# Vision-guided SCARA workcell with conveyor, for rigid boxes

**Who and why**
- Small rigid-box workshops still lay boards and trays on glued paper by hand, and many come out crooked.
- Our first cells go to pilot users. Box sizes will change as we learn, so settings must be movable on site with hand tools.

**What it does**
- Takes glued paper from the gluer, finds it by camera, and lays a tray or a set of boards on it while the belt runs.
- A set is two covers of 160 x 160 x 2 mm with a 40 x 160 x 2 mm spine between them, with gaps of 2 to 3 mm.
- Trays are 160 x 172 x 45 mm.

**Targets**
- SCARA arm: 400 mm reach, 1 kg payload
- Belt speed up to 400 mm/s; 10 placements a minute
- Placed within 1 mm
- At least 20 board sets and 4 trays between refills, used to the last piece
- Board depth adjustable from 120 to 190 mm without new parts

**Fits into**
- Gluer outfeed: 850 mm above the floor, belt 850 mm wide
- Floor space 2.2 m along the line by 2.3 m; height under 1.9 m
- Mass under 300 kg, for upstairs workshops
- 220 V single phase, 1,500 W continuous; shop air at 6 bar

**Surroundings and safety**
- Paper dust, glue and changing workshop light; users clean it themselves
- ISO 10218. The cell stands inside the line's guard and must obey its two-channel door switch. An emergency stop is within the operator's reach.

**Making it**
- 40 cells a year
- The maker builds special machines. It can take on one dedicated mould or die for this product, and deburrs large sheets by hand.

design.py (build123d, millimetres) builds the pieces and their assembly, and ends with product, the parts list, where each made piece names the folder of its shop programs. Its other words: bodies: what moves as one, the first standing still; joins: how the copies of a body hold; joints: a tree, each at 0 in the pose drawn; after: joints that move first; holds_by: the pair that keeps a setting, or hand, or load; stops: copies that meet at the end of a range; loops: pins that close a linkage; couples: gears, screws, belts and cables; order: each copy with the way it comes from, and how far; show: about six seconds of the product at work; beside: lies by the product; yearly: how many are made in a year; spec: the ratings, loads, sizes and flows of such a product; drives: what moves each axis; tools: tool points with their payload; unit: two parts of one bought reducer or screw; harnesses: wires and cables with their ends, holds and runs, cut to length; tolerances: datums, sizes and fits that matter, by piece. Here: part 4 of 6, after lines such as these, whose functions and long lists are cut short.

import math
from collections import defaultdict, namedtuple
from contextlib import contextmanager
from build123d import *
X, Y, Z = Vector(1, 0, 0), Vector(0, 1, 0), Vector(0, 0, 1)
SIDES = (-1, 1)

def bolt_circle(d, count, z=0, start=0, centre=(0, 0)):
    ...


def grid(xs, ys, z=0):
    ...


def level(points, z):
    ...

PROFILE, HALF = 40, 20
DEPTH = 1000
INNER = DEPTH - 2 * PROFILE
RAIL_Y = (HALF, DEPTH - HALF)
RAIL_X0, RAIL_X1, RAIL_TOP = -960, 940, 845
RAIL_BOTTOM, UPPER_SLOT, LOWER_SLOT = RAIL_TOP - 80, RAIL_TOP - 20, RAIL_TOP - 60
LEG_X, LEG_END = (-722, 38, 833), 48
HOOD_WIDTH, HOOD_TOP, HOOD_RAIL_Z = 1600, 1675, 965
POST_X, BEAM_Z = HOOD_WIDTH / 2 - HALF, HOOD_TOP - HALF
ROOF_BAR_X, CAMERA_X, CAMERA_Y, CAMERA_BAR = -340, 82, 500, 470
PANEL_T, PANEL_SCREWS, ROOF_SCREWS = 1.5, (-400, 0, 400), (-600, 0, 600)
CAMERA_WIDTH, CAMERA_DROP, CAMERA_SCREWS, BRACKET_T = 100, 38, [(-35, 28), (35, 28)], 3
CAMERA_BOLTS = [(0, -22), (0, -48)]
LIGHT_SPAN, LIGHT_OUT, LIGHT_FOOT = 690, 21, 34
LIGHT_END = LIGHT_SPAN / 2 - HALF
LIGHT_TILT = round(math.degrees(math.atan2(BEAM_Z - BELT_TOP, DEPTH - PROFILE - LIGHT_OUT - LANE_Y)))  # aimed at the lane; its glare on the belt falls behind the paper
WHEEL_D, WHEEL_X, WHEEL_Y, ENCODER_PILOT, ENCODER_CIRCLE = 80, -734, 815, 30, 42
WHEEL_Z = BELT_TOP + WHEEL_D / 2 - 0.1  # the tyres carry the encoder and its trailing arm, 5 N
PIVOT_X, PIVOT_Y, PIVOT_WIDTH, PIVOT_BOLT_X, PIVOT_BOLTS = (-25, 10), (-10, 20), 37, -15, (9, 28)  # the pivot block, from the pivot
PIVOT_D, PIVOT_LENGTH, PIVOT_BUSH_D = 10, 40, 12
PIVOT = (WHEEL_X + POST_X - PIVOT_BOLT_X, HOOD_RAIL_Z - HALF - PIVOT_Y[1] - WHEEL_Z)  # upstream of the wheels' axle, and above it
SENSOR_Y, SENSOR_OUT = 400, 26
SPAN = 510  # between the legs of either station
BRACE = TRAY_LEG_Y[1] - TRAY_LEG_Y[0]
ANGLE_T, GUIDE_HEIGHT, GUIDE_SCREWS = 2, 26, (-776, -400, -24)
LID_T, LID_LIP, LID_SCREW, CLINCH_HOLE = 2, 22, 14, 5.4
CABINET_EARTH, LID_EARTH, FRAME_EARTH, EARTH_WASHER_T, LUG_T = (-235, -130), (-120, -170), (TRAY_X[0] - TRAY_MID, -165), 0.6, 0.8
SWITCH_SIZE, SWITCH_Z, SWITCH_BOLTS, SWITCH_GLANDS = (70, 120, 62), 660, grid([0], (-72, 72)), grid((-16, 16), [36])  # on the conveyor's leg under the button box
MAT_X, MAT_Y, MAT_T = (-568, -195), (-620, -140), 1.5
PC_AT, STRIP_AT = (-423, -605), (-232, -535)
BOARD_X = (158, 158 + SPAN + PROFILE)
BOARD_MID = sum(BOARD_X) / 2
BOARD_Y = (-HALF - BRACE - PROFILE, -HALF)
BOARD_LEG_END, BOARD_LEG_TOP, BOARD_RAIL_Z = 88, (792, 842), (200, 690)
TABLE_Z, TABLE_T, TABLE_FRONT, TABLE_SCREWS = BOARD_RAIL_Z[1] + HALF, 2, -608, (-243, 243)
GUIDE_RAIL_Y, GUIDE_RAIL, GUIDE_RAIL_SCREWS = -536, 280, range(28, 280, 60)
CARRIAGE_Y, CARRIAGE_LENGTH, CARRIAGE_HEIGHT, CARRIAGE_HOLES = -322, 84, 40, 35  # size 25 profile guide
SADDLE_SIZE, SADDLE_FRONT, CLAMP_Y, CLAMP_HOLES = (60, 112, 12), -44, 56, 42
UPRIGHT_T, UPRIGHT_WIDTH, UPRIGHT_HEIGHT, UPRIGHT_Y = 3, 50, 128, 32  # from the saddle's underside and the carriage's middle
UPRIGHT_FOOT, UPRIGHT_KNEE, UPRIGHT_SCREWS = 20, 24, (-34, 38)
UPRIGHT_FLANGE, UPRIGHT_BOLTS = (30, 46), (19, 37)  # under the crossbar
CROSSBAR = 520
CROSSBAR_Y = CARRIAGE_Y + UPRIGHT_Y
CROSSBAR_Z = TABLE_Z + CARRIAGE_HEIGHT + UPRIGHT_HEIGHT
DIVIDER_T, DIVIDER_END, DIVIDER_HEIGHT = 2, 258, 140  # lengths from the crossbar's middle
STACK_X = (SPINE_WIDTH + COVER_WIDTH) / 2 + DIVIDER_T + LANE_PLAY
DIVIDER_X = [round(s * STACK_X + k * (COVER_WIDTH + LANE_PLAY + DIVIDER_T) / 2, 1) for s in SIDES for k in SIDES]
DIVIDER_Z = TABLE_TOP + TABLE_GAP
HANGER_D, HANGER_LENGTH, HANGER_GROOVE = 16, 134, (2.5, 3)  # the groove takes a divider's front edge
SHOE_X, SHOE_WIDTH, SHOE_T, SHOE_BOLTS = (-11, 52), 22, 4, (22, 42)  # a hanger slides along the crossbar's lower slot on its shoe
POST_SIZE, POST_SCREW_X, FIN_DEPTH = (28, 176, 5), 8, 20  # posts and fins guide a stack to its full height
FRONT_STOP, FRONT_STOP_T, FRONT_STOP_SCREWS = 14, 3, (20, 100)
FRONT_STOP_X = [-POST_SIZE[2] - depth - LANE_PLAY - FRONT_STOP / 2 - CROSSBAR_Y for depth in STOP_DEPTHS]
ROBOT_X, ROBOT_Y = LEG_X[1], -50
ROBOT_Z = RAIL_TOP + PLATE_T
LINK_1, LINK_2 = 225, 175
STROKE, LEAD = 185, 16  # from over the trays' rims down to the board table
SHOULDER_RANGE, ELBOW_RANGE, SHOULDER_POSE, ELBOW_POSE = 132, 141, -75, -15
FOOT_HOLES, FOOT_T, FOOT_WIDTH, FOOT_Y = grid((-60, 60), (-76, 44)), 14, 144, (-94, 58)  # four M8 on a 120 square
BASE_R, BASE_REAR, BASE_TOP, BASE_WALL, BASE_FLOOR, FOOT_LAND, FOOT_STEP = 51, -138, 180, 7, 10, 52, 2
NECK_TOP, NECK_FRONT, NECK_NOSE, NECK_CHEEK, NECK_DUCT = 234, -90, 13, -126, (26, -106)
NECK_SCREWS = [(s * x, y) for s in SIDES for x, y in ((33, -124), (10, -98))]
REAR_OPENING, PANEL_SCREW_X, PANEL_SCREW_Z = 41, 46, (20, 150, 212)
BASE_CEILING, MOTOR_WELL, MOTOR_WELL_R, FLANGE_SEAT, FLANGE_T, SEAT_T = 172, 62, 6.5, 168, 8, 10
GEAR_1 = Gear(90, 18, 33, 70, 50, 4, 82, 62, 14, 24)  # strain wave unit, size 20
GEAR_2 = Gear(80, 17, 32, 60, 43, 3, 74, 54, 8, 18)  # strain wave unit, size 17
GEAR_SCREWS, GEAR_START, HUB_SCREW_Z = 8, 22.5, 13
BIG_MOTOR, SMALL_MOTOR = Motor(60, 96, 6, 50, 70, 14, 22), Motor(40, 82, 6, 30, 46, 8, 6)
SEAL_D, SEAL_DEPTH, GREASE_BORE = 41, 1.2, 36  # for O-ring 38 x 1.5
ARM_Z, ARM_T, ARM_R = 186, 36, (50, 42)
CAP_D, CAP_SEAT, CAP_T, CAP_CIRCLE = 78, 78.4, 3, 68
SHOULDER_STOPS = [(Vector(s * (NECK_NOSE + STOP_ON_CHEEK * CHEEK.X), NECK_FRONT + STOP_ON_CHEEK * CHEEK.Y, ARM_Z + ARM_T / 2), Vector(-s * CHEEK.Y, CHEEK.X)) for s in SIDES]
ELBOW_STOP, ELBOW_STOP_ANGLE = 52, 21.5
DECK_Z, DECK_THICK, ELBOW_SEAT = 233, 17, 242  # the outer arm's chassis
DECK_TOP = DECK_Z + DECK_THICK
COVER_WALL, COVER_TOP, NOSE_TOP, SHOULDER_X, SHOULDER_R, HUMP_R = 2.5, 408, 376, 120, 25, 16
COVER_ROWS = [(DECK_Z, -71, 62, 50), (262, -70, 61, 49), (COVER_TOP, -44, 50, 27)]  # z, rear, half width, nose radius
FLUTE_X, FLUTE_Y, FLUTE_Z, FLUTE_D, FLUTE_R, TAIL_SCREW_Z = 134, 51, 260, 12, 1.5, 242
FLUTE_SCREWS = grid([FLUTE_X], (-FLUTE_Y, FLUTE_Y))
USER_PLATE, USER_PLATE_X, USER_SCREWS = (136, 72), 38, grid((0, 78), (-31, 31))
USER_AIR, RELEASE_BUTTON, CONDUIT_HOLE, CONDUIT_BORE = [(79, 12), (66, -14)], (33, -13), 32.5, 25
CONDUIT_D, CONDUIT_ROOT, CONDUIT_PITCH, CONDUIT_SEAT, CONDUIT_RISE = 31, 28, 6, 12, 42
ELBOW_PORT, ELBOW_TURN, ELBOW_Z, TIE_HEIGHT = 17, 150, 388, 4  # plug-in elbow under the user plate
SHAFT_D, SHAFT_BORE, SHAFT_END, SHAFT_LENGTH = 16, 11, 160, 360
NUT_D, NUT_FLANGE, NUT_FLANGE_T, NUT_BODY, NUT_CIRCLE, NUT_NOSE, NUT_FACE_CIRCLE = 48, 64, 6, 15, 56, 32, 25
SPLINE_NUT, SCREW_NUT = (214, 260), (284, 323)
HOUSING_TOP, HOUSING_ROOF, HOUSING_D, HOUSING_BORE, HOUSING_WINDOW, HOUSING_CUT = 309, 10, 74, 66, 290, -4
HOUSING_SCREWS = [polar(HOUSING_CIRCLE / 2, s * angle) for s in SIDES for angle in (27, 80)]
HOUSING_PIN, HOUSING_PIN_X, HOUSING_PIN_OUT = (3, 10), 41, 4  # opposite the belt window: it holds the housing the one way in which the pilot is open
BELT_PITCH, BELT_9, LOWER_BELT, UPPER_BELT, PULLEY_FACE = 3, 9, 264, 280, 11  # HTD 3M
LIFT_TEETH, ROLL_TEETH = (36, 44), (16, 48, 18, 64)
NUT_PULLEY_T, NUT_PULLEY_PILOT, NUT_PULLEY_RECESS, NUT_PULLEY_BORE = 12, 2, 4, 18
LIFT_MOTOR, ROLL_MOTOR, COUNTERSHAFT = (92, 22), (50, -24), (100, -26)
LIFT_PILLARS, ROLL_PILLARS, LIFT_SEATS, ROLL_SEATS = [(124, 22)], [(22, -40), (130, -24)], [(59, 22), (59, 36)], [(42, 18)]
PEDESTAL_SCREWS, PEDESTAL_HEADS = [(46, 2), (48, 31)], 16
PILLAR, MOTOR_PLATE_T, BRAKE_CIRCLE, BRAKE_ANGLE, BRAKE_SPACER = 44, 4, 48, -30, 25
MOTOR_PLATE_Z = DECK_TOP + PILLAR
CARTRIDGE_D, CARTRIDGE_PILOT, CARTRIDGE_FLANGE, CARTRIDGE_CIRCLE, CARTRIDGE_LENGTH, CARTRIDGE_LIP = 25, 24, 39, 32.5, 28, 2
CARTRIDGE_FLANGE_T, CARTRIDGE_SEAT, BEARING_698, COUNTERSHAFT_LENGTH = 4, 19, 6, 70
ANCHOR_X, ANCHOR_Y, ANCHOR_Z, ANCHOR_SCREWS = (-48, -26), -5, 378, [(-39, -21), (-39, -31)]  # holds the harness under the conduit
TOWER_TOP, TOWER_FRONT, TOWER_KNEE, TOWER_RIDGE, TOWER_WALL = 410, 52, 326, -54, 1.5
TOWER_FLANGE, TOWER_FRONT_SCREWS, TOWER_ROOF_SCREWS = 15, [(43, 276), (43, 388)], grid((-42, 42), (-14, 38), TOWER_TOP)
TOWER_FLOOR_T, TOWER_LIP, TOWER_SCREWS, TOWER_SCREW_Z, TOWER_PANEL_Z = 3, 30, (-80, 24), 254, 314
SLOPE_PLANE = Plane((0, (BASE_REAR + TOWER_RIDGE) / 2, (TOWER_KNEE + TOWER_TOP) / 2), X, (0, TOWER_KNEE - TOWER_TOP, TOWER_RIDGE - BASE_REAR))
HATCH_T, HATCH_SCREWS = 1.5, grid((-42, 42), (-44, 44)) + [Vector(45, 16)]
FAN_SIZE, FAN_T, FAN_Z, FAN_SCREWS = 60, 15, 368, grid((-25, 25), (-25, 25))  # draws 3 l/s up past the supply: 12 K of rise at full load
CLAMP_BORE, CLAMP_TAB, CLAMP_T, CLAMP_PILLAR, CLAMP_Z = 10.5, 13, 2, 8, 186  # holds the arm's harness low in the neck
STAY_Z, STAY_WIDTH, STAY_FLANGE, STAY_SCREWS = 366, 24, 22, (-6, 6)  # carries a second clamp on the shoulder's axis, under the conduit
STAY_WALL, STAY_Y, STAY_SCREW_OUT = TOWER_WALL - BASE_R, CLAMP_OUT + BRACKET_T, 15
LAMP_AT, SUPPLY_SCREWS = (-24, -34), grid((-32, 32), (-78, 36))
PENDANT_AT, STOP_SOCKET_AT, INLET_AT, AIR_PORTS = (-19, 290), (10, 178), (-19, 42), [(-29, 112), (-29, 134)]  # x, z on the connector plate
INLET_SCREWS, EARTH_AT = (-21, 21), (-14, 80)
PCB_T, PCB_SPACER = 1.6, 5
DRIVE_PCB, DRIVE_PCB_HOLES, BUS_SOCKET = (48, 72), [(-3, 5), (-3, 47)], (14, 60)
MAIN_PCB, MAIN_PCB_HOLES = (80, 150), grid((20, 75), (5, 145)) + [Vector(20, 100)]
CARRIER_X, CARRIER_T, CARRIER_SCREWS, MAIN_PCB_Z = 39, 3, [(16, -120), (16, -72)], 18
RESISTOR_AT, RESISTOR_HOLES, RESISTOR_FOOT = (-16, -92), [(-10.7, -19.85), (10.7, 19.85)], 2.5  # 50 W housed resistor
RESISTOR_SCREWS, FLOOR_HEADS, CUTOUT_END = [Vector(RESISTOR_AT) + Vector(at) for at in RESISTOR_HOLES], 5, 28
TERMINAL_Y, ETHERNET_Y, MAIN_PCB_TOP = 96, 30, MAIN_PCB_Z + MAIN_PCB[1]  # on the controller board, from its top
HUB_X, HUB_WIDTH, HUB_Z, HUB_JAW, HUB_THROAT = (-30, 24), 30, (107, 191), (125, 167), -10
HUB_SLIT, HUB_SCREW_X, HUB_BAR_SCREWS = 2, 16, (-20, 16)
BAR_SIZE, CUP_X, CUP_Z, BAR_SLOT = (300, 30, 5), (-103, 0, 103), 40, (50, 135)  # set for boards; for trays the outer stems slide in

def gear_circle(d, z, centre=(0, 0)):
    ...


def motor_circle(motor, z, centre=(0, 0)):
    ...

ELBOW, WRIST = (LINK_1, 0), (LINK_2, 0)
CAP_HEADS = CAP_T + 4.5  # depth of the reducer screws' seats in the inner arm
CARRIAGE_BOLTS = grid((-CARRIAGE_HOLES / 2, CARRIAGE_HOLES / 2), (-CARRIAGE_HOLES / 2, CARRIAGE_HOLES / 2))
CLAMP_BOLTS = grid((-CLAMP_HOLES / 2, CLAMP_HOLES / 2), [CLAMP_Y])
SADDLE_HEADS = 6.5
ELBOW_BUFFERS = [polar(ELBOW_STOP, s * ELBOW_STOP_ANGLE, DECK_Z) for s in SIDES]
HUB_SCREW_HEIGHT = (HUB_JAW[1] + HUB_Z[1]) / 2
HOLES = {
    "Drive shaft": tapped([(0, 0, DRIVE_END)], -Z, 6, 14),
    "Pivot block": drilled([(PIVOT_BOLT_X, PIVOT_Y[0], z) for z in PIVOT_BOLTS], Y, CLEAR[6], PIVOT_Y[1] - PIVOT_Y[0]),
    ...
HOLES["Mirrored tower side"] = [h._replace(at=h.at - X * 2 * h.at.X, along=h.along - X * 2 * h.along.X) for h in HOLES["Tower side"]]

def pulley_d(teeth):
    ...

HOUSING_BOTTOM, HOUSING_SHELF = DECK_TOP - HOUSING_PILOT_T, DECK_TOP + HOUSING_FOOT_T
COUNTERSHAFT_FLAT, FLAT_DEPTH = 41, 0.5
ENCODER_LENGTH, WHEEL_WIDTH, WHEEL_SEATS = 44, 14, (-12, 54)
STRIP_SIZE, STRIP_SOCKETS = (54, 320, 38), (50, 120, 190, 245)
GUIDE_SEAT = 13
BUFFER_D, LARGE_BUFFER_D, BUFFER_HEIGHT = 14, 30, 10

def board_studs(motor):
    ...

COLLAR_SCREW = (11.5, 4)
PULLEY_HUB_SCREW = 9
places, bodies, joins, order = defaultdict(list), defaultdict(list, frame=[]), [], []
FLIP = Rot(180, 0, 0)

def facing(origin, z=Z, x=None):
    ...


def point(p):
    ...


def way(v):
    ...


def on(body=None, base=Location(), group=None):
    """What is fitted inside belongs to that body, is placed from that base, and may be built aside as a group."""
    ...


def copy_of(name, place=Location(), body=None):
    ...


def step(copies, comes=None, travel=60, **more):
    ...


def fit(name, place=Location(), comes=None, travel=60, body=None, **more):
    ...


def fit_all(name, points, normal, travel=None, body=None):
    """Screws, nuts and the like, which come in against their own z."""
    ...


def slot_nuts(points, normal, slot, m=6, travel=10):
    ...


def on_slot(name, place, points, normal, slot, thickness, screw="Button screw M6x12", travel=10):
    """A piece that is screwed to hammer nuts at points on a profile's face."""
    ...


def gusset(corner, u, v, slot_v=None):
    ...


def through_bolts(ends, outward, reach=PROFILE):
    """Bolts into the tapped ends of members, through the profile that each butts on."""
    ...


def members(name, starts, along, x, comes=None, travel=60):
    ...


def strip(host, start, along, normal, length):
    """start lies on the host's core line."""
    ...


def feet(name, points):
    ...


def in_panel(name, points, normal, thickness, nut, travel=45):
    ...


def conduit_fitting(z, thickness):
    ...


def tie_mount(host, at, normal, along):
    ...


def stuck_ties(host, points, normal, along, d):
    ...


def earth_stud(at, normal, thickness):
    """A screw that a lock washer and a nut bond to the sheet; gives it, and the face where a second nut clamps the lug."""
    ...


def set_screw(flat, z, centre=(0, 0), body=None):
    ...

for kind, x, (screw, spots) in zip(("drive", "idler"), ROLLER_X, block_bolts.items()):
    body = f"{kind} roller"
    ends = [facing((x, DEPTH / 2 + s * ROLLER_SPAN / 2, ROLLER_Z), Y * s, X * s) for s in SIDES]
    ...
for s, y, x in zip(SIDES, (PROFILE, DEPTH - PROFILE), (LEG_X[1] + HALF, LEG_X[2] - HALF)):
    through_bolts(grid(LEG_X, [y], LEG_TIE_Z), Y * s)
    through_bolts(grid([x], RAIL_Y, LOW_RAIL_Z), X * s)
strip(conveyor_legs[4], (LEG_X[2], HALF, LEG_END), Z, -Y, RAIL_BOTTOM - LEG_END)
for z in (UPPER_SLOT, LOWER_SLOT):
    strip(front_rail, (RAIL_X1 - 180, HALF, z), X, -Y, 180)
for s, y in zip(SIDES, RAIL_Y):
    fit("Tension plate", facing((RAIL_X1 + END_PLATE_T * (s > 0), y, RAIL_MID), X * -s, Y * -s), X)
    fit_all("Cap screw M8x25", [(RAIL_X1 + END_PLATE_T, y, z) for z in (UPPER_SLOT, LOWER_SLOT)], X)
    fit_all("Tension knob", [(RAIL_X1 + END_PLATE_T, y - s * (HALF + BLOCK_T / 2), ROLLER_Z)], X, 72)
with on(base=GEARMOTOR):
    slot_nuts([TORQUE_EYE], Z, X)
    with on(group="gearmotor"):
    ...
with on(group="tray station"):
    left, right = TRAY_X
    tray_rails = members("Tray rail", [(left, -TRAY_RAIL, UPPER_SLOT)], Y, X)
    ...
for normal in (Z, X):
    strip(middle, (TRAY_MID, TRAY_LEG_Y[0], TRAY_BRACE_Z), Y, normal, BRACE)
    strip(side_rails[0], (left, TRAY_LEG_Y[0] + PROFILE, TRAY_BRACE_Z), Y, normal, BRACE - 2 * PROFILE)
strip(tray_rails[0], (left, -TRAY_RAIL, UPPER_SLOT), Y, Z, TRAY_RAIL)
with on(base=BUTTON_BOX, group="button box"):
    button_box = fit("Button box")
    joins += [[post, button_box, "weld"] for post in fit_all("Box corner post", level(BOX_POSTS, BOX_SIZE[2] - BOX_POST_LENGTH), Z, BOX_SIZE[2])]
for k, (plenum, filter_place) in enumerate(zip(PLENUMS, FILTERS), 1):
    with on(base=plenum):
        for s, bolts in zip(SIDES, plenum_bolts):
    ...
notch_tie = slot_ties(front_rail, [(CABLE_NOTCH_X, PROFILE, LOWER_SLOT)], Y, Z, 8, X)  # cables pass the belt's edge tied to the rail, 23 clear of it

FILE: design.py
# ---- board station
with on(group="board station"):
    left, right = BOARD_X
    middles = members("Station brace", [(BOARD_MID, BOARD_Y[0] + HALF, BOARD_RAIL_Z[0])], Y, X)
    low_rails = members("Station rail", grid([left + HALF], BOARD_Y, BOARD_RAIL_Z[0]), X, Y, Z)
    board_legs = [members(name, grid(BOARD_X, [y], BOARD_LEG_END), Z, X, Y * s) for name, y, s in zip(("Board front leg", "Board rear leg"), BOARD_Y, SIDES)]
    top_rails = members("Station rail", grid([left + HALF], BOARD_Y, BOARD_RAIL_Z[1]), X, Y, Y)
    members("Station brace", grid([left, BOARD_MID, right], [BOARD_Y[0] + HALF], BOARD_RAIL_Z[1]), Y, X, Z, 180)
    for s, x, y in zip(SIDES, BOARD_X, BOARD_Y):
        through_bolts([(x - s * HALF, v, z) for v in BOARD_Y for z in BOARD_RAIL_Z], X * s)
        through_bolts([(BOARD_MID, y - s * HALF, z) for z in BOARD_RAIL_Z], Y * s)
    for s, x in zip(SIDES, BOARD_X):
        gusset((x - s * HALF, BOARD_Y[0], BOARD_RAIL_Z[1] - HALF), X * -s, -Z)
        gusset((BOARD_MID + s * HALF, -PROFILE, BOARD_RAIL_Z[0]), X * s, -Y)
        gusset((x, -PROFILE, TABLE_Z), -Y, Z)
        for k, y in zip(SIDES, BOARD_Y):
            gusset((x - s * HALF, y, BOARD_RAIL_Z[0] + HALF), X * -s, Z)
            gusset((x, y - k * HALF, BOARD_RAIL_Z[1] - HALF), Y * -k, -Z)
    feet("Tall levelling foot", grid(BOARD_X, BOARD_Y, BOARD_LEG_END))
    for legs, y, top in zip(board_legs, BOARD_Y, BOARD_LEG_TOP):
        joins += [[cap, leg, "press"] for cap, leg in zip(fit_all("End cap", grid(BOARD_X, [y], top), Z, 12), legs)]
    for leg, x in zip(board_legs[0], BOARD_X):
        strip(leg, (x, BOARD_Y[0], BOARD_LEG_END), Z, -Y, BOARD_LEG_TOP[0] - BOARD_LEG_END)
    for rail, z, normal in ((top_rails[0], BOARD_RAIL_Z[1], Z), (top_rails[0], BOARD_RAIL_Z[1], -Y), (low_rails[0], BOARD_RAIL_Z[0], -Y)):
        strip(rail, (left + HALF, BOARD_Y[0], z), X, normal, SPAN)
    strip(low_rails[0], (left + HALF + PROFILE, BOARD_Y[0], BOARD_RAIL_Z[0]), X, Z, SPAN - 2 * PROFILE)
    on_slot("Board table", Pos(BOARD_MID, 0, TABLE_Z), grid([BOARD_MID + x for x in TABLE_SCREWS], [-HALF], TABLE_Z), Z, X, TABLE_T)
    for x in BOARD_X:
        bolts = grid([x], [GUIDE_RAIL_Y + y for y in GUIDE_RAIL_SCREWS[::2]], TABLE_Z)
        slot_nuts(bolts, Z, Y)
        step([copy_of("Guide rail", Pos(x, GUIDE_RAIL_Y, TABLE_Z)), copy_of("Carriage", Pos(x, CARRIAGE_Y, TABLE_Z), "comb")], Z)
        fit_all("Cap screw M6x20", level(bolts, TABLE_Z + GUIDE_SEAT), Z)
    fit("Rail clamp", Pos(left, CARRIAGE_Y + CLAMP_Y, TABLE_Z), Y, body="comb")
    fit_all("Thumb screw", [(left - 8.5, CARRIAGE_Y + CLAMP_Y, TABLE_Z + 12.5)], -X, 25, "comb")
    rail_stops = grid(BOARD_X, (GUIDE_RAIL_Y - LARGE_BUFFER_D / 2 - 1, GUIDE_RAIL_Y + GUIDE_RAIL + LARGE_BUFFER_D / 2 + 1), TABLE_Z)
    slot_nuts(rail_stops, Z, Y)
    fit_all("Rail buffer", rail_stops, Z, 10)
step(["@board station"], -Y, 100)
strip(middles[0], (BOARD_MID, BOARD_Y[0] + HALF, BOARD_RAIL_Z[0]), Y, Z, BRACE)
for x in BOARD_X:
    gusset((x, 0, RAIL_BOTTOM), -Z, Y, X)  # under the rail, which leaves its front slots to the posts
post_bolts = [Vector(BOARD_MID + x + POST_SCREW_X, 0, z) for x in DIVIDER_X for z in (LOWER_SLOT, UPPER_SLOT)]
slot_nuts(post_bolts, -Y, X, 4)
for x in DIVIDER_X:
    with on(base=Pos(BOARD_MID + x, 0, DIVIDER_Z), group=f"post at {x}"):
        post = fit("Stop post", facing((0, 0, 0), -Y))
        joins.append([fit("Post fin", facing((-DIVIDER_T / 2, -POST_SIZE[2], 0), X), -Y), post, "weld"])  # TIG stitches without filler, which keep the corners sharp
    step([f"@post at {x}"], Z, 100)
fit_all("Countersunk screw M4x12", [p - Y * POST_SIZE[2] for p in post_bolts], -Y)
with on("comb"):
    for s, x, name in zip(SIDES, BOARD_X, ("Upright", "Mirrored upright")):
        with on(base=Pos(x, CARRIAGE_Y, TABLE_Z + CARRIAGE_HEIGHT)):
            with on(group=f"saddle at {x}"):
                fit("Saddle")
                fit(name, facing(X * -s * SADDLE_SIZE[0] / 2, X * -s, Y * -s), X * -s)
                fit_all("Cap screw M5x16", grid([-s * (SADDLE_SIZE[0] / 2 + UPRIGHT_T)], UPRIGHT_SCREWS, SADDLE_SIZE[2] / 2), X * -s)
            step([f"@saddle at {x}"], Z)
            fit_all("Cap screw M6x12", level(CARRIAGE_BOLTS + CLAMP_BOLTS * (s < 0), SADDLE_SIZE[2] - SADDLE_HEADS), Z, 20)
    with on(group="comb"):
        bar_start = Vector(BOARD_MID - CROSSBAR / 2, CROSSBAR_Y, CROSSBAR_Z + HALF)
        crossbar = members("Crossbar", [bar_start], X, Y)[0]
        for x, s in zip(DIVIDER_X, (1, -1, 1, -1)):  # the shoes lie over the wide lanes
            lanes = [s] if abs(x) > STACK_X else SIDES
            with on(base=Pos(BOARD_MID + x, CROSSBAR_Y)):
                with on(group=f"divider at {x}"):
                    hanger = fit("Hanger", Pos(0, 0, CROSSBAR_Z - SHOE_T - HANGER_LENGTH))
                    joins.append([fit("Hanger shoe", facing(Z * (CROSSBAR_Z - SHOE_T), Z, X * s), Z, 10), hanger, "weld"])
                    joins.append([fit("Divider", facing((-DIVIDER_T / 2, 0, DIVIDER_Z), X), Y, 10), hanger, "weld"])  # TIG stitches on both sides, in a jig
                    with on(base=Pos(0, FRONT_STOP_X[1], DIVIDER_Z)):
                        for k in lanes:
                            fit("Front stop", facing(X * k * DIVIDER_T / 2, X * k, Y * k), X * k, 10)
                        head, pack = DIVIDER_T / 2 + FRONT_STOP_T, DIVIDER_T + len(lanes) * FRONT_STOP_T
                        fit_all(f"Button screw M4x{4 + 6 * len(lanes)}", [(s * head, 0, z) for z in FRONT_STOP_SCREWS], X * s)
                        fit_all("Nut M4", [(s * (head - pack), 0, z) for z in FRONT_STOP_SCREWS], X * -s, 10)
                bolts = grid([s * u for u in SHOE_BOLTS], [0], CROSSBAR_Z)
                slot_nuts(bolts, -Z, X)
                step([f"@divider at {x}"], -Z, 170)
                fit_all("Button screw M6x12", level(bolts, CROSSBAR_Z - SHOE_T), -Z)
        bolts = [Vector(x - s * (SADDLE_SIZE[0] / 2 + u), CROSSBAR_Y, CROSSBAR_Z) for s, x in zip(SIDES, BOARD_X) for u in UPRIGHT_BOLTS]
        slot_nuts(bolts, -Z, X)
    step(["@comb"], Z, 200)
    fit_all("Button screw M6x12", level(bolts, CROSSBAR_Z - UPRIGHT_T), -Z)
    for normal in (Z, -Y):
        strip(crossbar, bar_start, X, normal, CROSSBAR)

# ---- arm
ROBOT = Pos(ROBOT_X, ROBOT_Y, ROBOT_Z)
INNER_ARM = Rot(0, 0, 90 + SHOULDER_POSE)
OUTER_ARM = INNER_ARM * Pos(LINK_1, 0, 0) * Rot(0, 0, ELBOW_POSE)
GEAR_1_Z, MOTOR_Z, ARCH_Z = FLANGE_SEAT + FLANGE_T, MOTOR_PLATE_Z + MOTOR_PLATE_T, TOWER_TOP + CONDUIT_SEAT + CONDUIT_RISE
MOTORS = {
    "Shoulder": Pos(0, 0, FLANGE_SEAT) * FLIP,
    "Elbow": OUTER_ARM * Pos(0, 0, DECK_TOP),
    "Lift": OUTER_ARM * Pos(*LIFT_MOTOR, MOTOR_Z) * Rot(0, 0, 180),
    "Roll": OUTER_ARM * Pos(*ROLL_MOTOR, MOTOR_Z),
}
CONNECTOR_PLATE = facing((0, BASE_REAR, 0), -Y)
STAY = facing((0, STAY_Y, STAY_Z), -Y)
CARRIER = facing((CARRIER_X, BASE_REAR + 1, MAIN_PCB_TOP), -X, Y)
FLAT_8 = SMALL_MOTOR.shaft / 2 - FLAT_DEPTH
BELTS = {
    "Lift belt": [(*LIFT_MOTOR, pulley_d(LIFT_TEETH[0])), (*WRIST, pulley_d(LIFT_TEETH[1]))],
    "First roll belt": [(*ROLL_MOTOR, pulley_d(ROLL_TEETH[0])), (*COUNTERSHAFT, pulley_d(ROLL_TEETH[1]))],
    "Second roll belt": [(*COUNTERSHAFT, pulley_d(ROLL_TEETH[2])), (*WRIST, pulley_d(ROLL_TEETH[3]))],
}
UPPER_COLLAR, LOWER_COLLAR = (32, 10), (42, 20)


def drive_board_place(motor):
    return facing((DRIVE_PCB_HOLES[0][0], motor.frame / 2 + PCB_SPACER, motor.board), Y, -X)


def drive_board(motor, place):
    with on(base=place):
        fit_all("Board spacer", board_studs(motor), Y, 6)
        with on(base=drive_board_place(motor)):
            fit("Drive board", comes=Z, travel=30)
            fit_all("Button screw M3x5", level(DRIVE_PCB_HOLES, PCB_T), Z)


def small_motor(axis, at, z, screw, turn=0):
    """Gives the motor's place."""
    with on(base=Pos(*at, z)):
        step([copy_of(f"{axis} motor", Rot(0, 0, turn)), copy_of(f"{axis} rotor", body=f"{axis.lower()} rotor")], Z, 50)
        fit_all(f"Cap screw M4x{screw}", motor_circle(SMALL_MOTOR, SMALL_MOTOR.flange), Z)
    return Pos(*at, z) * Rot(0, 0, turn)


def nut_pulley_on(name, face, body):
    with on(body, face * Pos(0, 0, -NUT_PULLEY_PILOT)):
        fit(name, comes=Z, travel=50)
        fit_all("Cap screw M3x12", bolt_circle(NUT_FACE_CIRCLE, 4, NUT_PULLEY_T - NUT_PULLEY_RECESS), Z, 18)


def hang_belt(name, z, shift):
    """An endless belt passes its flanged pulley where the loop is wide, before the drive is lowered with it over the plain pulley."""
    (x0, y0, _), (x1, y1, _) = BELTS[name]
    fit(name, Pos(0, 0, z), path=[way(Vector(x0 - x1, y0 - y1).normalized() * shift), way(Z * -40)])


def tower_side(s):
    side = fit("Tower side" if s < 0 else "Mirrored tower side", facing(X * s * BASE_R, X * -s, Y * -s), X * s, 20)
    fit_all("Button screw M3x6", [(s * BASE_R, y, z) for y, z in TOWER_FRONT_SCREWS], X * s)
    fit_all("Button screw M3x6", [at for at in TOWER_ROOF_SCREWS if at.X * s > 0], Z)
    return side


def harness_clamp(face):
    with on(base=face):
        clamp = fit("Harness clamp", comes=Z, travel=30)
        fit_all("Cap screw M4x8", [Z * CLAMP_T], Z, 30)
    return clamp


def joint_cap(face):
    with on(base=face * Pos(0, 0, -CAP_T)):
        fit("O-ring", Pos(0, 0, -SEAL_DEPTH / 2), Z, 8)
        fit("Joint cap", comes=Z, travel=8)
        fit_all("Countersunk screw M3x8", bolt_circle(CAP_CIRCLE, 4, CAP_T), Z)

with on(base=ROBOT):
    with on(group="base"):
        base_tie = tie_mount(fit("Base"), (BASE_WALL - BASE_R, -76, 95), X, Z)
        for at, out in SHOULDER_STOPS:
            fit("Shoulder buffer", facing(at, out, Z), out, 10)
        with on(group="shoulder motor"):
            with on(base=MOTORS["Shoulder"]):
                step([copy_of("Shoulder motor"), copy_of("Shoulder rotor", body="shoulder rotor")])
                fit("O-ring", Pos(0, 0, -3 - SEAL_DEPTH / 2), -Z, 40)
                fit("Motor flange", FLIP, -Z, 40)
                fit_all("Cap screw M4x12", motor_circle(BIG_MOTOR, BIG_MOTOR.flange), Z)
            fit("Shoulder wave generator", Pos(0, 0, GEAR_1_Z), Z, 30, "shoulder rotor")
            set_screw(GEAR_1.shaft / 2 - FLAT_DEPTH, GEAR_1_Z + HUB_SCREW_Z, body="shoulder rotor")
        step(["@shoulder motor"], Z, 120)
        step([copy_of("Shoulder flexspline", Pos(0, 0, GEAR_1_Z)), copy_of("Shoulder ring gear", INNER_ARM * Pos(0, 0, GEAR_1_Z), "inner arm")], Z, 40)
        fit_all("Cap screw M4x35", gear_circle(GEAR_1.outer_circle, GEAR_1_Z + GEAR_1.ring), Z)
        drive_board(BIG_MOTOR, MOTORS["Shoulder"])
        fit("Braking resistor", Pos(*RESISTOR_AT, BASE_FLOOR), -Y, 80)
        fit("Thermal cut-out", Pos(RESISTOR_SCREWS[0] + Z * (BASE_FLOOR + RESISTOR_FOOT)), -Y, 80)
        fit_all("Cap screw M3x8", [at + Z * (BASE_FLOOR + RESISTOR_FOOT + lug) for at, lug in zip(RESISTOR_SCREWS, (LUG_T, 0))], Z)
        fit_all("Clamp pillar", [HOLES["Neck duct"][0].at], -Y, 40)
        with on(base=CARRIER, group="controller"):
            fit("Board carrier")
            fit_all("Board spacer", level(MAIN_PCB_HOLES, CARRIER_T), Z, 6)
            fit("Controller board", Pos(0, 0, CARRIER_T + PCB_SPACER), Z)
            fit_all("Button screw M3x5", level(MAIN_PCB_HOLES, CARRIER_T + PCB_SPACER + PCB_T), Z)
        step(["@controller"], -Y, 100)
        fit_all("Cap screw M3x8", level(CARRIER_SCREWS, FLOOR_HEADS), -Z, 14)
    step(["@base"], Z)
    fit_all("Cap screw M8x25", level(FOOT_HOLES, FOOT_T), Z)
    with on(group="arms"):
        with on("outer arm", OUTER_ARM):
            fit("Outer arm")
            drive_board(SMALL_MOTOR, small_motor("Elbow", (0, 0), DECK_TOP, 12))
            elbow_gear = Pos(0, 0, ELBOW_SEAT) * FLIP
            fit("Elbow wave generator", elbow_gear, -Z, 30, "elbow rotor")
            set_screw(FLAT_8, ELBOW_SEAT - HUB_SCREW_Z, body="elbow rotor")
            step([copy_of("Elbow flexspline", elbow_gear), copy_of("Elbow ring gear", Rot(0, 0, -ELBOW_POSE) * elbow_gear, "inner arm")], -Z, 40)
            fit_all("Cap screw M3x22", gear_circle(GEAR_2.outer_circle, ELBOW_SEAT - GEAR_2.ring), -Z)
            fit_all("Stop buffer", ELBOW_BUFFERS, -Z, 10)
            with on(base=Pos(*WRIST)):
                step([copy_of("Nut bearing", Pos(0, 0, DECK_Z) * FLIP), copy_of("Spline nut", Pos(0, 0, DECK_Z) * FLIP, "spline nut")], -Z, 40)
                fit_all("Cap screw M4x12", bolt_circle(NUT_CIRCLE, 6, DECK_Z - NUT_FLANGE_T, 30), -Z)
                nut_pulley_on("Spline nut pulley", Pos(0, 0, SPLINE_NUT[1]), "spline nut")
            fit("Motor pedestal", Pos(0, 0, DECK_TOP), Z)  # with heat paste on both faces
            fit_all("Cap screw M4x35", level(PEDESTAL_SCREWS, MOTOR_PLATE_Z - PEDESTAL_HEADS), Z, 55)
            fit_all("Motor pillar", level(LIFT_PILLARS + ROLL_PILLARS, DECK_TOP), Z, 8)
            with on(group="roll drive"):
                fit("Roll motor plate", Pos(0, 0, MOTOR_PLATE_Z))
                with on("countershaft", Pos(*COUNTERSHAFT, MOTOR_PLATE_Z)):
                    cartridge = fit("Bearing cartridge", comes=Z, body="outer arm")
                    fit_all("Cap screw M3x8", bolt_circle(CARTRIDGE_CIRCLE, 2, MOTOR_PLATE_T + CARTRIDGE_FLANGE_T), Z, body="outer arm")
                    for z in (CARTRIDGE_LIP, CARTRIDGE_LENGTH - BEARING_698):
                        rings = step([copy_of("Countershaft bearing inner ring", Pos(0, 0, z)), copy_of("Countershaft bearing outer ring", Pos(0, 0, z), "outer arm")], Z, 30)
                        joins += [[rings[0], "Countershaft-1", "press"], [rings[1], cartridge, "press"]]
                        if z == CARTRIDGE_LIP:
                            fit("Bearing spacer", Pos(0, 0, z + BEARING_698), Z, 30)
                    joins.append([fit("Circlip", Pos(0, 0, CARTRIDGE_LENGTH), Z, 10, "outer arm"), cartridge, "snap"])
                    fit("Countershaft", Pos(0, 0, CARTRIDGE_LENGTH - COUNTERSHAFT_LENGTH), Z, 75)
                roll_motor = small_motor("Roll", ROLL_MOTOR, MOTOR_Z, 16)
                fit_all("Nut M4", motor_circle(SMALL_MOTOR, MOTOR_PLATE_Z, ROLL_MOTOR), -Z, 10)
                fit("Roll motor pulley", Pos(*ROLL_MOTOR, UPPER_BELT), -Z, 25, "roll rotor")
                set_screw(FLAT_8, UPPER_BELT + PULLEY_HUB_SCREW, ROLL_MOTOR, "roll rotor")
                hang_belt("First roll belt", UPPER_BELT, 10)
                with on("countershaft", Pos(*COUNTERSHAFT)):
                    fit("Large countershaft pulley", Pos(0, 0, UPPER_BELT), -Z, 50)
                    set_screw(FLAT_8, UPPER_BELT + PULLEY_HUB_SCREW)
                    fit("Small countershaft pulley", Pos(0, 0, LOWER_BELT) * FLIP, -Z, 25)
                    set_screw(FLAT_8, LOWER_BELT - PULLEY_HUB_SCREW)
                hang_belt("Second roll belt", LOWER_BELT, 10)
            step(["@roll drive"], Z, 90)
            fit_all("Cap screw M4x10", level(ROLL_PILLARS + ROLL_SEATS, MOTOR_Z), Z)
            with on(group="lift drive"):
                fit("Lift motor plate", Pos(0, 0, MOTOR_PLATE_Z))
                drive_board(SMALL_MOTOR, small_motor("Lift", LIFT_MOTOR, MOTOR_Z, 10, 180))
                with on(base=Pos(*LIFT_MOTOR)):
                    fit("Lift motor pulley", Pos(0, 0, UPPER_BELT), -Z, 45, "lift rotor")
                    set_screw(FLAT_8, UPPER_BELT + PULLEY_HUB_SCREW, body="lift rotor")
                hang_belt("Lift belt", UPPER_BELT, 60)
                with on(base=Pos(*LIFT_MOTOR)):
                    fit_all("Brake pillar", bolt_circle(BRAKE_CIRCLE, 2, MOTOR_PLATE_Z, BRAKE_ANGLE), -Z, 6)
                    with on(base=Pos(0, 0, MOTOR_PLATE_Z - BRAKE_SPACER)):
                        step([copy_of("Brake"), copy_of("Brake hub", body="lift rotor")], -Z, 25)
                        fit_all("Cap screw M3x8", bolt_circle(BRAKE_CIRCLE, 2, -3, BRAKE_ANGLE), -Z)
                        set_screw(FLAT_8, 2.6, body="lift rotor")
            step(["@lift drive"], Z, 90)
            fit_all("Cap screw M4x10", level(LIFT_PILLARS + LIFT_SEATS, MOTOR_Z), Z)
            drive_board(SMALL_MOTOR, roll_motor)  # it stands over the lift motor's plate
            with on(base=Pos(*WRIST)):
                joins.append([fit("Housing dowel", Pos(HOUSING_PIN_X, 0, DECK_TOP + HOUSING_PIN_OUT - HOUSING_PIN[1]), Z, 10), "Outer arm-1", "press"])
                with on(group="screw nut"):
                    fit("Nut housing")
                    step([copy_of("Nut bearing", Pos(0, 0, HOUSING_TOP)), copy_of("Screw nut", Pos(0, 0, HOUSING_TOP), "screw nut")], Z, 40)
                    fit_all("Cap screw M4x12", bolt_circle(NUT_CIRCLE, 6, HOUSING_TOP + NUT_FLANGE_T, 30), Z)
                    nut_pulley_on("Screw nut pulley", Pos(0, 0, SCREW_NUT[0]) * FLIP, "screw nut")
                step(["@screw nut"], Z, 50)
                fit_all("Cap screw M3x12", level(HOUSING_SCREWS, HOUSING_SHELF), Z)
            motor_tie = tie_mount("Roll motor-1", (55, -28, MOTOR_Z + SMALL_MOTOR.length), Z, X)
            fit("Harness anchor", facing((0, ANCHOR_Y, 0), -Y), Z, 20)
            fit_all("Cap screw M3x8", level(ANCHOR_SCREWS, DECK_TOP + BRACKET_T), Z)
            with on("shaft", Pos(*WRIST)):
                fit("Shaft", Pos(0, 0, SHAFT_END), -Z, SHAFT_LENGTH)  # grooved end first: it pushes out the sleeves that keep the nuts' balls in
                z = SPLINE_NUT[0] - 1 - LOWER_COLLAR[1]
                joins.append([fit("Lower stop collar", Pos(0, 0, z), -Z), "Shaft-1", "clamp"])
                fit_all("Cap screw M4x12", [(*COLLAR_SCREW, z + LOWER_COLLAR[1] / 2)], Y, 30)
        with on("inner arm", INNER_ARM * Pos(0, 0, ARM_Z)):
            with on(group="inner arm"):
                fit("Inner arm")
                fit_all("Stop buffer", [(LINK_1 - ELBOW_STOP, 0, ARM_T)], Z, 10)
            step(["@inner arm"], -Z, 20)
            fit_all("Cap screw M3x25", gear_circle(GEAR_2.inner_circle, CAP_HEADS, ELBOW), -Z, 35)
            joint_cap(Pos(*ELBOW) * FLIP)
    step(["@arms"], Z, 60)
    with on("inner arm", INNER_ARM * Pos(0, 0, ARM_Z)):
        fit_all("Cap screw M4x12", gear_circle(GEAR_1.inner_circle, ARM_T - CAP_HEADS), Z, 22)
        joint_cap(Pos(0, 0, ARM_T))
    with on(base=Pos(0, 0, NECK_TOP)):
        with on(group="tower floor"):
            fit("Arm supply", Pos(0, 0, TOWER_FLOOR_T + PCB_SPACER))
            fit_all("Board spacer", level(SUPPLY_SCREWS, TOWER_FLOOR_T + PCB_SPACER), -Z, 6)
            fit("Tower floor", comes=-Z)
            fit_all("Button screw M3x6", SUPPLY_SCREWS, -Z)
        step(["@tower floor"], Z)
        fit_all("Cap screw M4x10", level(NECK_SCREWS, TOWER_FLOOR_T), Z)
    with on(group="tower cover"):
        with on(base=facing((0, TOWER_FRONT, 0), -Y)):
            fit("Tower cover")
            with on(base=Pos(0, FAN_Z)):
                fit("Tower fan", Pos(0, 0, TOWER_WALL), Z, 110)
                fit_all("Button screw M3x20", FAN_SCREWS, -Z)
                fit_all("Nut M3", level(FAN_SCREWS, TOWER_WALL + FAN_T), Z, 6)
        conduit_fitting(TOWER_TOP, TOWER_WALL)
        in_panel("Status lamp", [(*LAMP_AT, TOWER_TOP)], Z, TOWER_WALL, "Lock nut M16", 25)
        tower_ties = stuck_ties(tower_side(-1), grid([TOWER_WALL - BASE_R], (0, -75), 335), X, Y, 3)
        with on(base=STAY):
            fit("Harness stay", comes=X, travel=110)
            fit_all("Button screw M3x6", grid([-BASE_R], STAY_SCREWS, STAY_SCREW_OUT), -X)
    step(["@tower cover"], Z, 100)
    fit_all("Button screw M3x6", grid([-BASE_R], TOWER_SCREWS, TOWER_SCREW_Z), -X)
    with on("outer arm", OUTER_ARM):
        fit("Outer cover", comes=Z, travel=270)
        fit_all("Cover screw M3x16", level(FLUTE_SCREWS, FLUTE_Z), Z)
        fit_all("Cover screw M3x12", [(COVER_ROWS[0][1] + 0.24, 0, TAIL_SCREW_Z)], -X)
        with on(base=Pos(0, 0, COVER_TOP)):
            with on(group="user plate"):
                fit("User plate")
                conduit_fitting(LID_T, LID_T)
                joins.append([fit("Warning sign", Pos(48, 16, LID_T), Z, 10), "User plate-1", "glue"])  # of the gap round the shaft
                for at in USER_AIR:
                    in_panel("Air bulkhead", [(*at, LID_T)], Z, LID_T, "Thin nut M12", 20)
                joins.append([fit("Air elbow", Pos(*USER_AIR[0], ELBOW_Z - COVER_TOP) * Rot(0, 0, ELBOW_TURN), -Z, 15), "Air bulkhead-1", "press"])  # the union's collet grips it
                in_panel("Brake release button", [(*RELEASE_BUTTON, LID_T)], Z, LID_T, "Thin nut M12", 20)
            step(["@user plate"], Z, 45)
            fit_all("Tapping screw", level(USER_SCREWS, LID_T), Z, 10)
        with on("shaft", Pos(*WRIST)):
            z = SCREW_NUT[1] + STROKE + 1
            joins.append([fit("Upper stop collar", Pos(0, 0, z), Z, 20), "Shaft-1", "clamp"])
            fit_all("Cap screw M4x12", [(*COLLAR_SCREW, z + UPPER_COLLAR[1] / 2)], Y, 30)
            with on(group="gripper"):
                fit("Gripper hub")
                with on(base=Pos(0, 0, HUB_Z[0])):
                    fit("Gripper bar", Pos(0, 0, -BAR_SIZE[2]), -Z)
                    fit_all("Cap screw M4x12", grid(HUB_BAR_SCREWS, [0], -BAR_SIZE[2]), -Z)
                    fit_all("Thin nut M10", grid(CUP_X, [0], -BAR_SIZE[2]), -Z, 10)
                    stems = step([copy_of("Cup stem", Pos(x, 0)) for x in CUP_X], -Z, 60)
                    fit_all("Thin nut M10", grid(CUP_X[::2], [0]), Z, 50)
                cups = step([copy_of("Suction cup", Pos(x, 0, CUP_Z)) for x in CUP_X], -Z, 10)
                joins += [[cup, stem, "press"] for cup, stem in zip(cups, stems)]
            step(["@gripper"], -Z, 35)
            fit_all("Cap screw M5x30", [(HUB_SCREW_X, HUB_WIDTH / 2, HUB_SCREW_HEIGHT)], Y)
            joins.append(["Gripper hub-1", "Shaft-1", "clamp"])
    conduit = fit("Conduit", INNER_ARM * Pos(0, 0, ARCH_Z), Z, 25, "conduit")
    joins += [[conduit, f"Conduit swivel-{k}", "snap"] for k in (1, 2)]
    neck_clamp = harness_clamp(facing(HOLES["Neck duct"][0].at - Y * CLAMP_PILLAR, -Y))
    stay_clamp = harness_clamp(STAY * Pos(CLAMP_TAB, 0, BRACKET_T))
    tower_side(1)
    fit_all("Button screw M3x6", grid([BASE_R], TOWER_SCREWS, TOWER_SCREW_Z), X)
    with on(base=CONNECTOR_PLATE):
        with on(group="connector plate"):
            fit("Connector plate")
            fit("Mains inlet", Pos(*INLET_AT, LID_T), Z)
            fit_all("Button screw M3x8", [Vector(INLET_AT) + Y * y for y in INLET_SCREWS], -Z)
            arm_stud, arm_lug = earth_stud(EARTH_AT, -Z, LID_T)
            in_panel("Air bulkhead", level(AIR_PORTS, LID_T), Z, LID_T, "Thin nut M12", 20)
            in_panel("Stop socket", [(*STOP_SOCKET_AT, LID_T)], Z, LID_T, "Thin nut M12", 20)
            in_panel("Pendant socket", [(*PENDANT_AT, LID_T)], Z, LID_T, "Lock nut M22", 25)
            fit("Bypass plug", Pos(*PENDANT_AT, LID_T), Z, 15)
        step(["@connector plate"], Z, 30)
        fit_all("Button screw M3x8", grid((-PANEL_SCREW_X, PANEL_SCREW_X), PANEL_SCREW_Z, LID_T), Z)
        fit_all("Button screw M3x6", grid((-PANEL_SCREW_X, PANEL_SCREW_X), [TOWER_PANEL_Z], LID_T), Z)
    with on(base=SLOPE_PLANE.location):
        fit("Tower hatch", comes=Z, travel=10)
        fit_all("Button screw M3x6", level(HATCH_SCREWS, HATCH_T), Z)

# ---- hood
posts = members("Hood post", grid((-POST_X, POST_X), RAIL_Y, RAIL_TOP), Z, X, Z)
through_bolts(grid((-POST_X, POST_X), RAIL_Y, RAIL_TOP), -Z, 2 * PROFILE)
beams = members("Hood beam", grid([HALF - POST_X], RAIL_Y, BEAM_Z), X, Y, Z)
lower_rails = members("Cross member", grid((-POST_X, POST_X), [PROFILE], HOOD_RAIL_Z), Y, X, X)
upper_rails = members("Cross member", grid((-POST_X, POST_X, ROOF_BAR_X), [PROFILE], BEAM_Z), Y, X, Z)
members("Camera bar", [(CAMERA_X, PROFILE, BEAM_Z)], Y, X, Z)
for s, y in zip(SIDES, (PROFILE, DEPTH - PROFILE)):
    through_bolts(grid([s * (POST_X - HALF)], RAIL_Y, BEAM_Z), X * s)
    through_bolts(grid((-POST_X, POST_X), [y], HOOD_RAIL_Z) + grid([ROOF_BAR_X] + [CAMERA_X] * (s < 0), [y], BEAM_Z), Y * s)
for s in SIDES:
    for k, y in zip(SIDES, RAIL_Y):
        gusset((s * (POST_X - HALF), y, BEAM_Z - HALF), X * -s, -Z)
        gusset((s * POST_X, y - k * HALF, BEAM_Z - HALF), Y * -k, -Z)
        gusset((s * POST_X, y - k * HALF, HOOD_RAIL_Z + HALF), Y * -k, Z)
    gusset((s * (POST_X - HALF), HALF, RAIL_TOP), X * -s, Z)
gusset((ROOF_BAR_X + HALF, DEPTH - PROFILE, BEAM_Z), X, -Y)
strip(beams[0], (HALF - POST_X, HALF, BEAM_Z), X, -Y, HOOD_WIDTH - 2 * PROFILE)
strip(lower_rails[1], (POST_X, PROFILE, HOOD_RAIL_Z), Y, -X, INNER)
strip(upper_rails[1], (POST_X, PROFILE, BEAM_Z), Y, -X, INNER)
strip(lower_rails[0], (-POST_X, PROFILE, HOOD_RAIL_Z), Y, X, 340)
strip(lower_rails[0], (-POST_X, SENSOR_Y + 25, HOOD_RAIL_Z), Y, X, 340)
CAMERA = Pos(CAMERA_X, CAMERA_Y + CAMERA_SCREWS[0][1], BEAM_Z - HALF - CAMERA_DROP)
with on(base=Pos(CAMERA_X, CAMERA_Y, BEAM_Z - HALF)):
    on_slot("Camera bracket", facing((0, 0, 0), -Y), level(CAMERA_BOLTS, 0), -Z, Y, BRACKET_T)
with on(base=CAMERA):
    fit("Camera", comes=-Z)
    fit_all("Button screw M4x8", [(x, 0, BRACKET_T) for x, y in CAMERA_SCREWS], Z)
    fit("Lens", Pos(0, 0, -52), -Z, 10)
LIGHT = facing((CAMERA_X, DEPTH - PROFILE, BEAM_Z), -Y)
LIGHT_BAR = Pos(0, 0, LIGHT_OUT) * Rot(LIGHT_TILT, 0, 0)
with on(base=LIGHT):
    light_bolts = grid((-LIGHT_SPAN / 2, LIGHT_SPAN / 2), [0])
    slot_nuts(light_bolts, Z, X)
    with on(group="light"):
        fit("Light bar", LIGHT_BAR)
        for s, turn in zip(SIDES, (180, 0)):
            fit("Light bracket", Pos(s * LIGHT_END, 0) * Rot(0, 0, turn), X * s, 10)
            fit_all("Button screw M6x12", [(s * (LIGHT_END + ANGLE_T), 0, LIGHT_OUT)], X * s)
    step(["@light"], Z, 20)
    fit_all("Button screw M6x12", level(light_bolts, ANGLE_T), Z)
SENSOR = Pos(HALF - POST_X, SENSOR_Y, HOOD_RAIL_Z - HALF)
with on(base=SENSOR):
    on_slot("Sensor bracket", Location(), [(0, 0, HALF)], X, Y, ANGLE_T)
    fit_all("Thin nut M12", [(SENSOR_OUT, 0, ANGLE_T)], Z, 10)
    fit("Proximity sensor", Pos(SENSOR_OUT, 0), Z, 35)
    fit_all("Thin nut M12", [(SENSOR_OUT, 0, 0)], -Z, 25)
ENCODER = facing((WHEEL_X, WHEEL_Y, WHEEL_Z), Y, -X)
with on(base=ENCODER):
    with on(base=Pos(*PIVOT, (PIVOT_LENGTH - PIVOT_WIDTH) / 2)):
        with on(group="pivot block"):
            pivot_block = fit("Pivot block")
            for s, z in zip(SIDES, (0, PIVOT_WIDTH)):
                joins.append([fit_all("Pivot bush", [Z * z], Z * s, 12)[0], pivot_block, "press"])
        slot_nuts([(PIVOT_BOLT_X, PIVOT_Y[1], z) for z in PIVOT_BOLTS], -Y, Z)
        step(["@pivot block"], -Y, 10)
        fit_all("Cap screw M6x40", [(PIVOT_BOLT_X, PIVOT_Y[0], z) for z in PIVOT_BOLTS], -Y)
    with on("encoder arm"):
        with on(group="belt encoder"):
            fit("Encoder arm", Pos(0, 0, -BRACKET_T))
            step([copy_of("Belt encoder"), copy_of("Belt encoder shaft", body="measuring wheels")], Z, 40)
            fit_all("Button screw M3x8", bolt_circle(ENCODER_CIRCLE, 3, -BRACKET_T, 90), -Z)
        step(["@belt encoder"], -X, 100)
        fit_all("Pivot screw", [PIVOT], Z, 55)
        fit_all("Nut M8", [(*PIVOT, -BRACKET_T)], -Z, 12)
for s, z in zip(SIDES, WHEEL_SEATS):
    with on("measuring wheels", ENCODER * facing((0, 0, z), Z * s, -X)):
        wheel = fit("Measuring wheel", comes=Z, travel=25)
        set_screw(5, 4)
        joins.append([fit("Wheel tyre", Pos(0, 0, 8), Z, 20), wheel, "press"])
for s in SIDES:
    with on(base=facing((s * HOOD_WIDTH / 2, DEPTH / 2, (BEAM_Z + HOOD_RAIL_Z) / 2), X * s)):
        on_slot("Side panel", Location(), grid(PANEL_SCREWS, [k * (BEAM_Z - HOOD_RAIL_Z) / 2 for k in SIDES]), Z, X, PANEL_T)
on_slot("Roof panel", Pos(0, DEPTH / 2, HOOD_TOP), grid(ROOF_SCREWS, RAIL_Y, HOOD_TOP), Z, X, PANEL_T)

# ---- controls
MAIN_SWITCH = facing((LEG_X[0], 0, SWITCH_Z), -Y)
with on(base=MAIN_SWITCH):
    on_slot("Main switch", Location(), SWITCH_BOLTS, Z, Y, 3)
mat = fit("Floor sheet", Pos(sum(MAT_X) / 2, sum(MAT_Y) / 2), -Y, 500)
joins.append([step([copy_of(name, Pos(*PC_AT, MAT_T)) for name in ("Vision PC", "PC front")], -Y, 500)[0], mat, "rests"])
joins.append([fit("Socket strip", Pos(*STRIP_AT, MAT_T), Z), mat, "rests"])
PLUGS = [Vector(STRIP_AT[0], STRIP_AT[1] + y, MAT_T + STRIP_SIZE[2]) for y in STRIP_SOCKETS]
joins += [[plug, "Socket strip-1", "press"] for plug in fit_all("Mains plug", PLUGS[::2], Z, 20) + fit_all("Black mains plug", PLUGS[1:2], Z, 20)]  # spring contacts grip their pins
SUPPLY_PLUG = Vector(-680, -385, 22)
supply_plug = fit("Black mains plug", Pos(SUPPLY_PLUG) * FLIP, -X)
BUTTONS = ("Power button", "Stop button", "Reset button", "Start button")


# ======== wiring
# Rails   220 to 240 V 10 A: main switch and breaker (C10), then the socket strip to the PC, the arm's inlet (fuse 6 A) and the cabinet
#         48 V 16.7 A, 25 A for 3 s: arm supply, through the controller board's 20 A fuse and a time-lag fuse each, to the four drive boards
#             at rated torque and full speed the shoulder takes 6.7 A (fuse 10 A, two contacts a pole), elbow and roll 3.7 A and lift 2.3 A (5 A each);
#             shoulder and elbow peak at 24 A together
#         24 V for the pendant, 12 V, 5 V, 3.3 V: made on the boards.   24 V 5 A: cell supply, for PLC, safety relay, blowers, light and sensors
# Loads   shoulder, elbow, lift and roll motor with encoder: drive boards 1 to 4, J2 and J3, by their own leads
#         lift brake and its release button: drive board 3, J4.   Pendant, lamp and tower fan: controller board, J9, J10 and J11
#         braking resistor: J12, behind a 3 A time-lag fuse and a thermal cut-out, either of which opens if its switch stays on (7.1 A)
#         conveyor motor: inverter, "Conveyor motor" cable; the inverter is set from the display, through the PLC
#         blowers: their contactor, which the PLC pulls in on the power button.   Light: strobe controller, on the camera's trigger
#         belt encoder, proximity sensor, valve, vacuum switch, buttons, display, camera trigger: PLC, each by its own cable
#         the PLC's double terminals pass the belt's pulses and the trigger on to the arm, by the "Arm I/O" cable
# Stop    both channels run from the safety relay through the pendant's stop (S11 to LINK1, S21 to LINK2) and the panel's (LINK1 to S12, LINK2 to S22).
#         Either drops the relay, which takes the inverter's torque off, opens the blowers' contactor, tells the PLC, halts the arm by the "Arm stop"
#         cable and 0.3 s later opens both channels of every drive's safe torque off. Only the reset button pulls it in again.
#         The line's guard goes to the relay's second input and stops the cell likewise, unless the pendant's enabling switch is held
#         (S11 to ENABLE1, S21 to ENABLE2); GUARD1 and GUARD2 then keep the arm to teaching speed
# Earth   studs of their own on the cabinet, its lid, the frame and the arm's connector plate
harnesses = []
CUT = {  # free lengths between ends and holds, in the order of the runs
    **{f"{axis} {part}": [length] for axis in MOTORS for part, length in (("motor", 42), ("encoder", 35))},
    "Brake": [45, 62, 180],
    "Vacuum tubes": [280, 150, 705, 650, 185, 100],
    "Shoulder bus": [155],
    "Arm": [70, 64, 60, 57, 47, 285, 555, 70, 115, 190, 130],
    "Arm inlet": [90, 230, 100],
    "Arm rail": [285],
    "Braking": [95, 34, 60],
    "Lamp and fan": [55, 77, 210, 38, 85, 50],
    "Pendant": [215],
    "Stop socket": [60],
    "Cabinet": [1430, 52, 425, 95, 170, 300, 130, 146, 98, 110, 170, 190, 120, 110, 170, 140],
    "PC mains": [635],
    "Arm mains": [1480],
    "Supply cord": [160, 272, 860, 175, 820],
    "Arm Ethernet": [2020],
    "PLC Ethernet": [665, 96],
    "Camera and light": [155, 224, 345, 201, 195, 321, 321, 216, 281, 325, 352, 352, 580, 165, 225, 255, 185, 250, 335, 113, 520, 113],
    "Blowers": [51, 195, 285, 355, 335, 235, 605, 113, 295, 142, 100, 225],
    "Arm I/O": [1075, 113],
    "Valve": [750, 113],
    "Vacuum feed": [680],
    "Air supply": [1510],
    "Belt sensors": [190, 241, 221, 131, 340, 185, 255, 113, 175, 280, 113],
    "Arm stop": [1410, 113],
    "Conveyor motor": [355, 270, 342, 282, 240, 515, 93],
    "Emergency stop": [32, 450, 113, 90, 120],
    "Button box": [32, 1135, 113, 115, 105, 110, 125, 80],
}


def end(copy, by, at, out, row=None, **more):
    return {"on": copy, "by": by, "at": point(at), "out": way(out), **({"row": way(row)} if row else {}), **more}


def socket(board, ref):
    return {"board": board, "ref": ref}


def open_end(at):
    return {"by": "open", "at": at, "out": -X}


def via(*points):
    return [point(p) for p in points]


def harness(name, ends, holds, runs, cover=None, **more):
    lengths = iter(CUT.get(name, []))

    def measured(stops):
        return [item for stop in stops[:-1] for item in ([stop, next(lengths, 0)] if isinstance(stop, str) else [stop])] + stops[-1:]

    runs = [{"via": measured(run), "cover": cover} if cover else measured(run) for run in runs]
    harnesses.append({"name": name, "after": order[-1]["put"][0], "ends": ends, "holds": holds, "runs": runs, **more})


def bundle(name, ends, runs, **more):
    """A harness whose runs name their ends, and give their holds and points as they come."""
    stops = {id(stop): stop for run in runs for stop in run if isinstance(stop, dict)}
    names = {key: f"h{k}" for k, key in enumerate(stops, 1)}
    harness(name, ends, {names[key]: stop for key, stop in stops.items()}, [[names.get(id(stop), stop) for stop in run] for run in runs], **more)


def lead(name, start, stops, finish, tails={}, **more):
    """A harness with one trunk. Each tail goes on from the start, by its points to an end."""
    bundle(name, {"a": start, "b": finish} | {key: tail[-1] for key, tail in tails.items()}, [["a", *stops, "b"], *(["a", *tail[:-1], key] for key, tail in tails.items())], **more)


COLOURS = ("brown", "blue", "white", "black", "grey", "pink", "yellow", "green", "violet", "red", "orange", "light blue", "brown", "blue")
MAINS = {"L": "brown", "N": "blue", "PE": "green-yellow"}


def wires(nets, size, amps, a="a", b="b", a_pins=range(1, 15), b_pins=range(1, 15)):
    return [[net, f"{a}.{i}", f"{b}.{k}", f"{size} {MAINS.get(net, colour)}", amps] for net, i, k, colour in zip(nets, a_pins, b_pins, COLOURS[a_pins[0] - 1 :] + COLOURS)]


def cable(kind, d, nets=(), amps=0.1, a="a", b="b", first_pin=1):
    cores = [[net, str(k), str(k), MAINS.get(net, colour), amps] for k, (net, colour) in enumerate(zip(nets, COLOURS), first_pin)]
    return [{"kind": kind, "d": d, "from": a, "to": b, **({"cores": cores} if cores else {})}]


WIDE_LINK = {"plus": (1, 5), "minus": (2, 6), "stop": (3, 7), "data": (4, 8)}  # pins of the Nano-Fit 2x4: on every drive, and the shoulder's on the controller
NARROW_LINK = {"plus": (1,), "minus": (2,), "stop": (3, 6), "data": (4, 5)}  # pins of the 2x3
DRIVE_AMPS = dict(zip(MOTORS, (6.7, 3.7, 2.3, 3.7)))

def bus(first, links, pins, size):
    """Power, both stop channels and a data pair for each drive; a pair's screen is crimped in with the return at the controller."""
    singles, pairs = [], []
    for k, (a, b) in enumerate(links, first):
        amps = list(DRIVE_AMPS.values())[k - 1] / len(pins["plus"])
        for near, far in zip(zip(pins["plus"], pins["minus"]), zip(WIDE_LINK["plus"], WIDE_LINK["minus"])):
            singles += wires((f"48V_{k}>+48V", "GND"), size, amps, a, b, near, far)
        singles += wires(("STO1", "STO2"), "AWG26 PTFE flex", 0.01, a, b, pins["stop"], WIDE_LINK["stop"])
        cores = [[f"BUS{k}_{line}>BUS_{line}", str(i), str(j), colour, 0.05] for line, i, j, colour in zip("AB", pins["data"], WIDE_LINK["data"], COLOURS)]
        pairs.append({"kind": "2x0.14 screened twisted pair, FEP robot cable", "d": 2.6, "from": a, "to": b, "cores": cores})
    return {"wires": singles, "cables": pairs}


def solder_cups(copy, at, count, circle):
    """The ring of contacts behind a round socket of the connector plate."""
    return end(copy, "solder", at, Y, X, pins={str(k): point(Vector(at) + Vector(p.X, 0, p.Y)) for k, p in enumerate(bolt_circle(circle, count), 1)})


CONTROLLER = "Controller board-1"
PENDANT_LOOPS = ("S11", "LINK1", "S21", "LINK2", "ENABLE1", "ENABLE2")
STOP_NETS = ("TEST1", "STO1", "TEST2", "STO2", "STOP_FEED", "HALT", "GUARD1", "GUARD2", *PENDANT_LOOPS)
PENDANT_NETS = (*PENDANT_LOOPS, "PENDANT_A", "PENDANT_B", "PENDANT_24V", "GND")
FAN_NETS = ("+12V", "GND", "FAN_SPEED")
IO_NETS = ("IN1", "IN2", "IN3", "TRIGGER", "IN_COM", "OUT1", "OUT2", "OUT3", "OUT4", "OUT_COM", "BELT_A", "BELT_B")
for k, (axis, place) in enumerate(MOTORS.items(), 1):
    motor, board, copy = BIG_MOTOR if k == 1 else SMALL_MOTOR, f"Drive board-{k}", f"{axis} motor-1"
    with on(base=ROBOT * place):
        y, z = motor.frame / 2, motor.length
        lead(f"{axis} motor", end(copy, "lead", (-8, y - 12, z), Z, X, pitch=2), via((-8, y - 2, z + 15)), socket(board, "J2") | {"amps": 8.5}, wires=wires("UVW", "AWG18 PTFE flex", DRIVE_AMPS[axis]), cover="braid", after=board)
        lead(f"{axis} encoder", end(copy, "lead", (1, y - 10, z), Z, X, pitch=1.2), via((2, y - 1, z + 11)), socket(board, "J3"), wires=wires(("+5V", "GND", "ENC_A", "ENC_B"), "AWG26 flex", 0.06), cover="twisted", after=board)
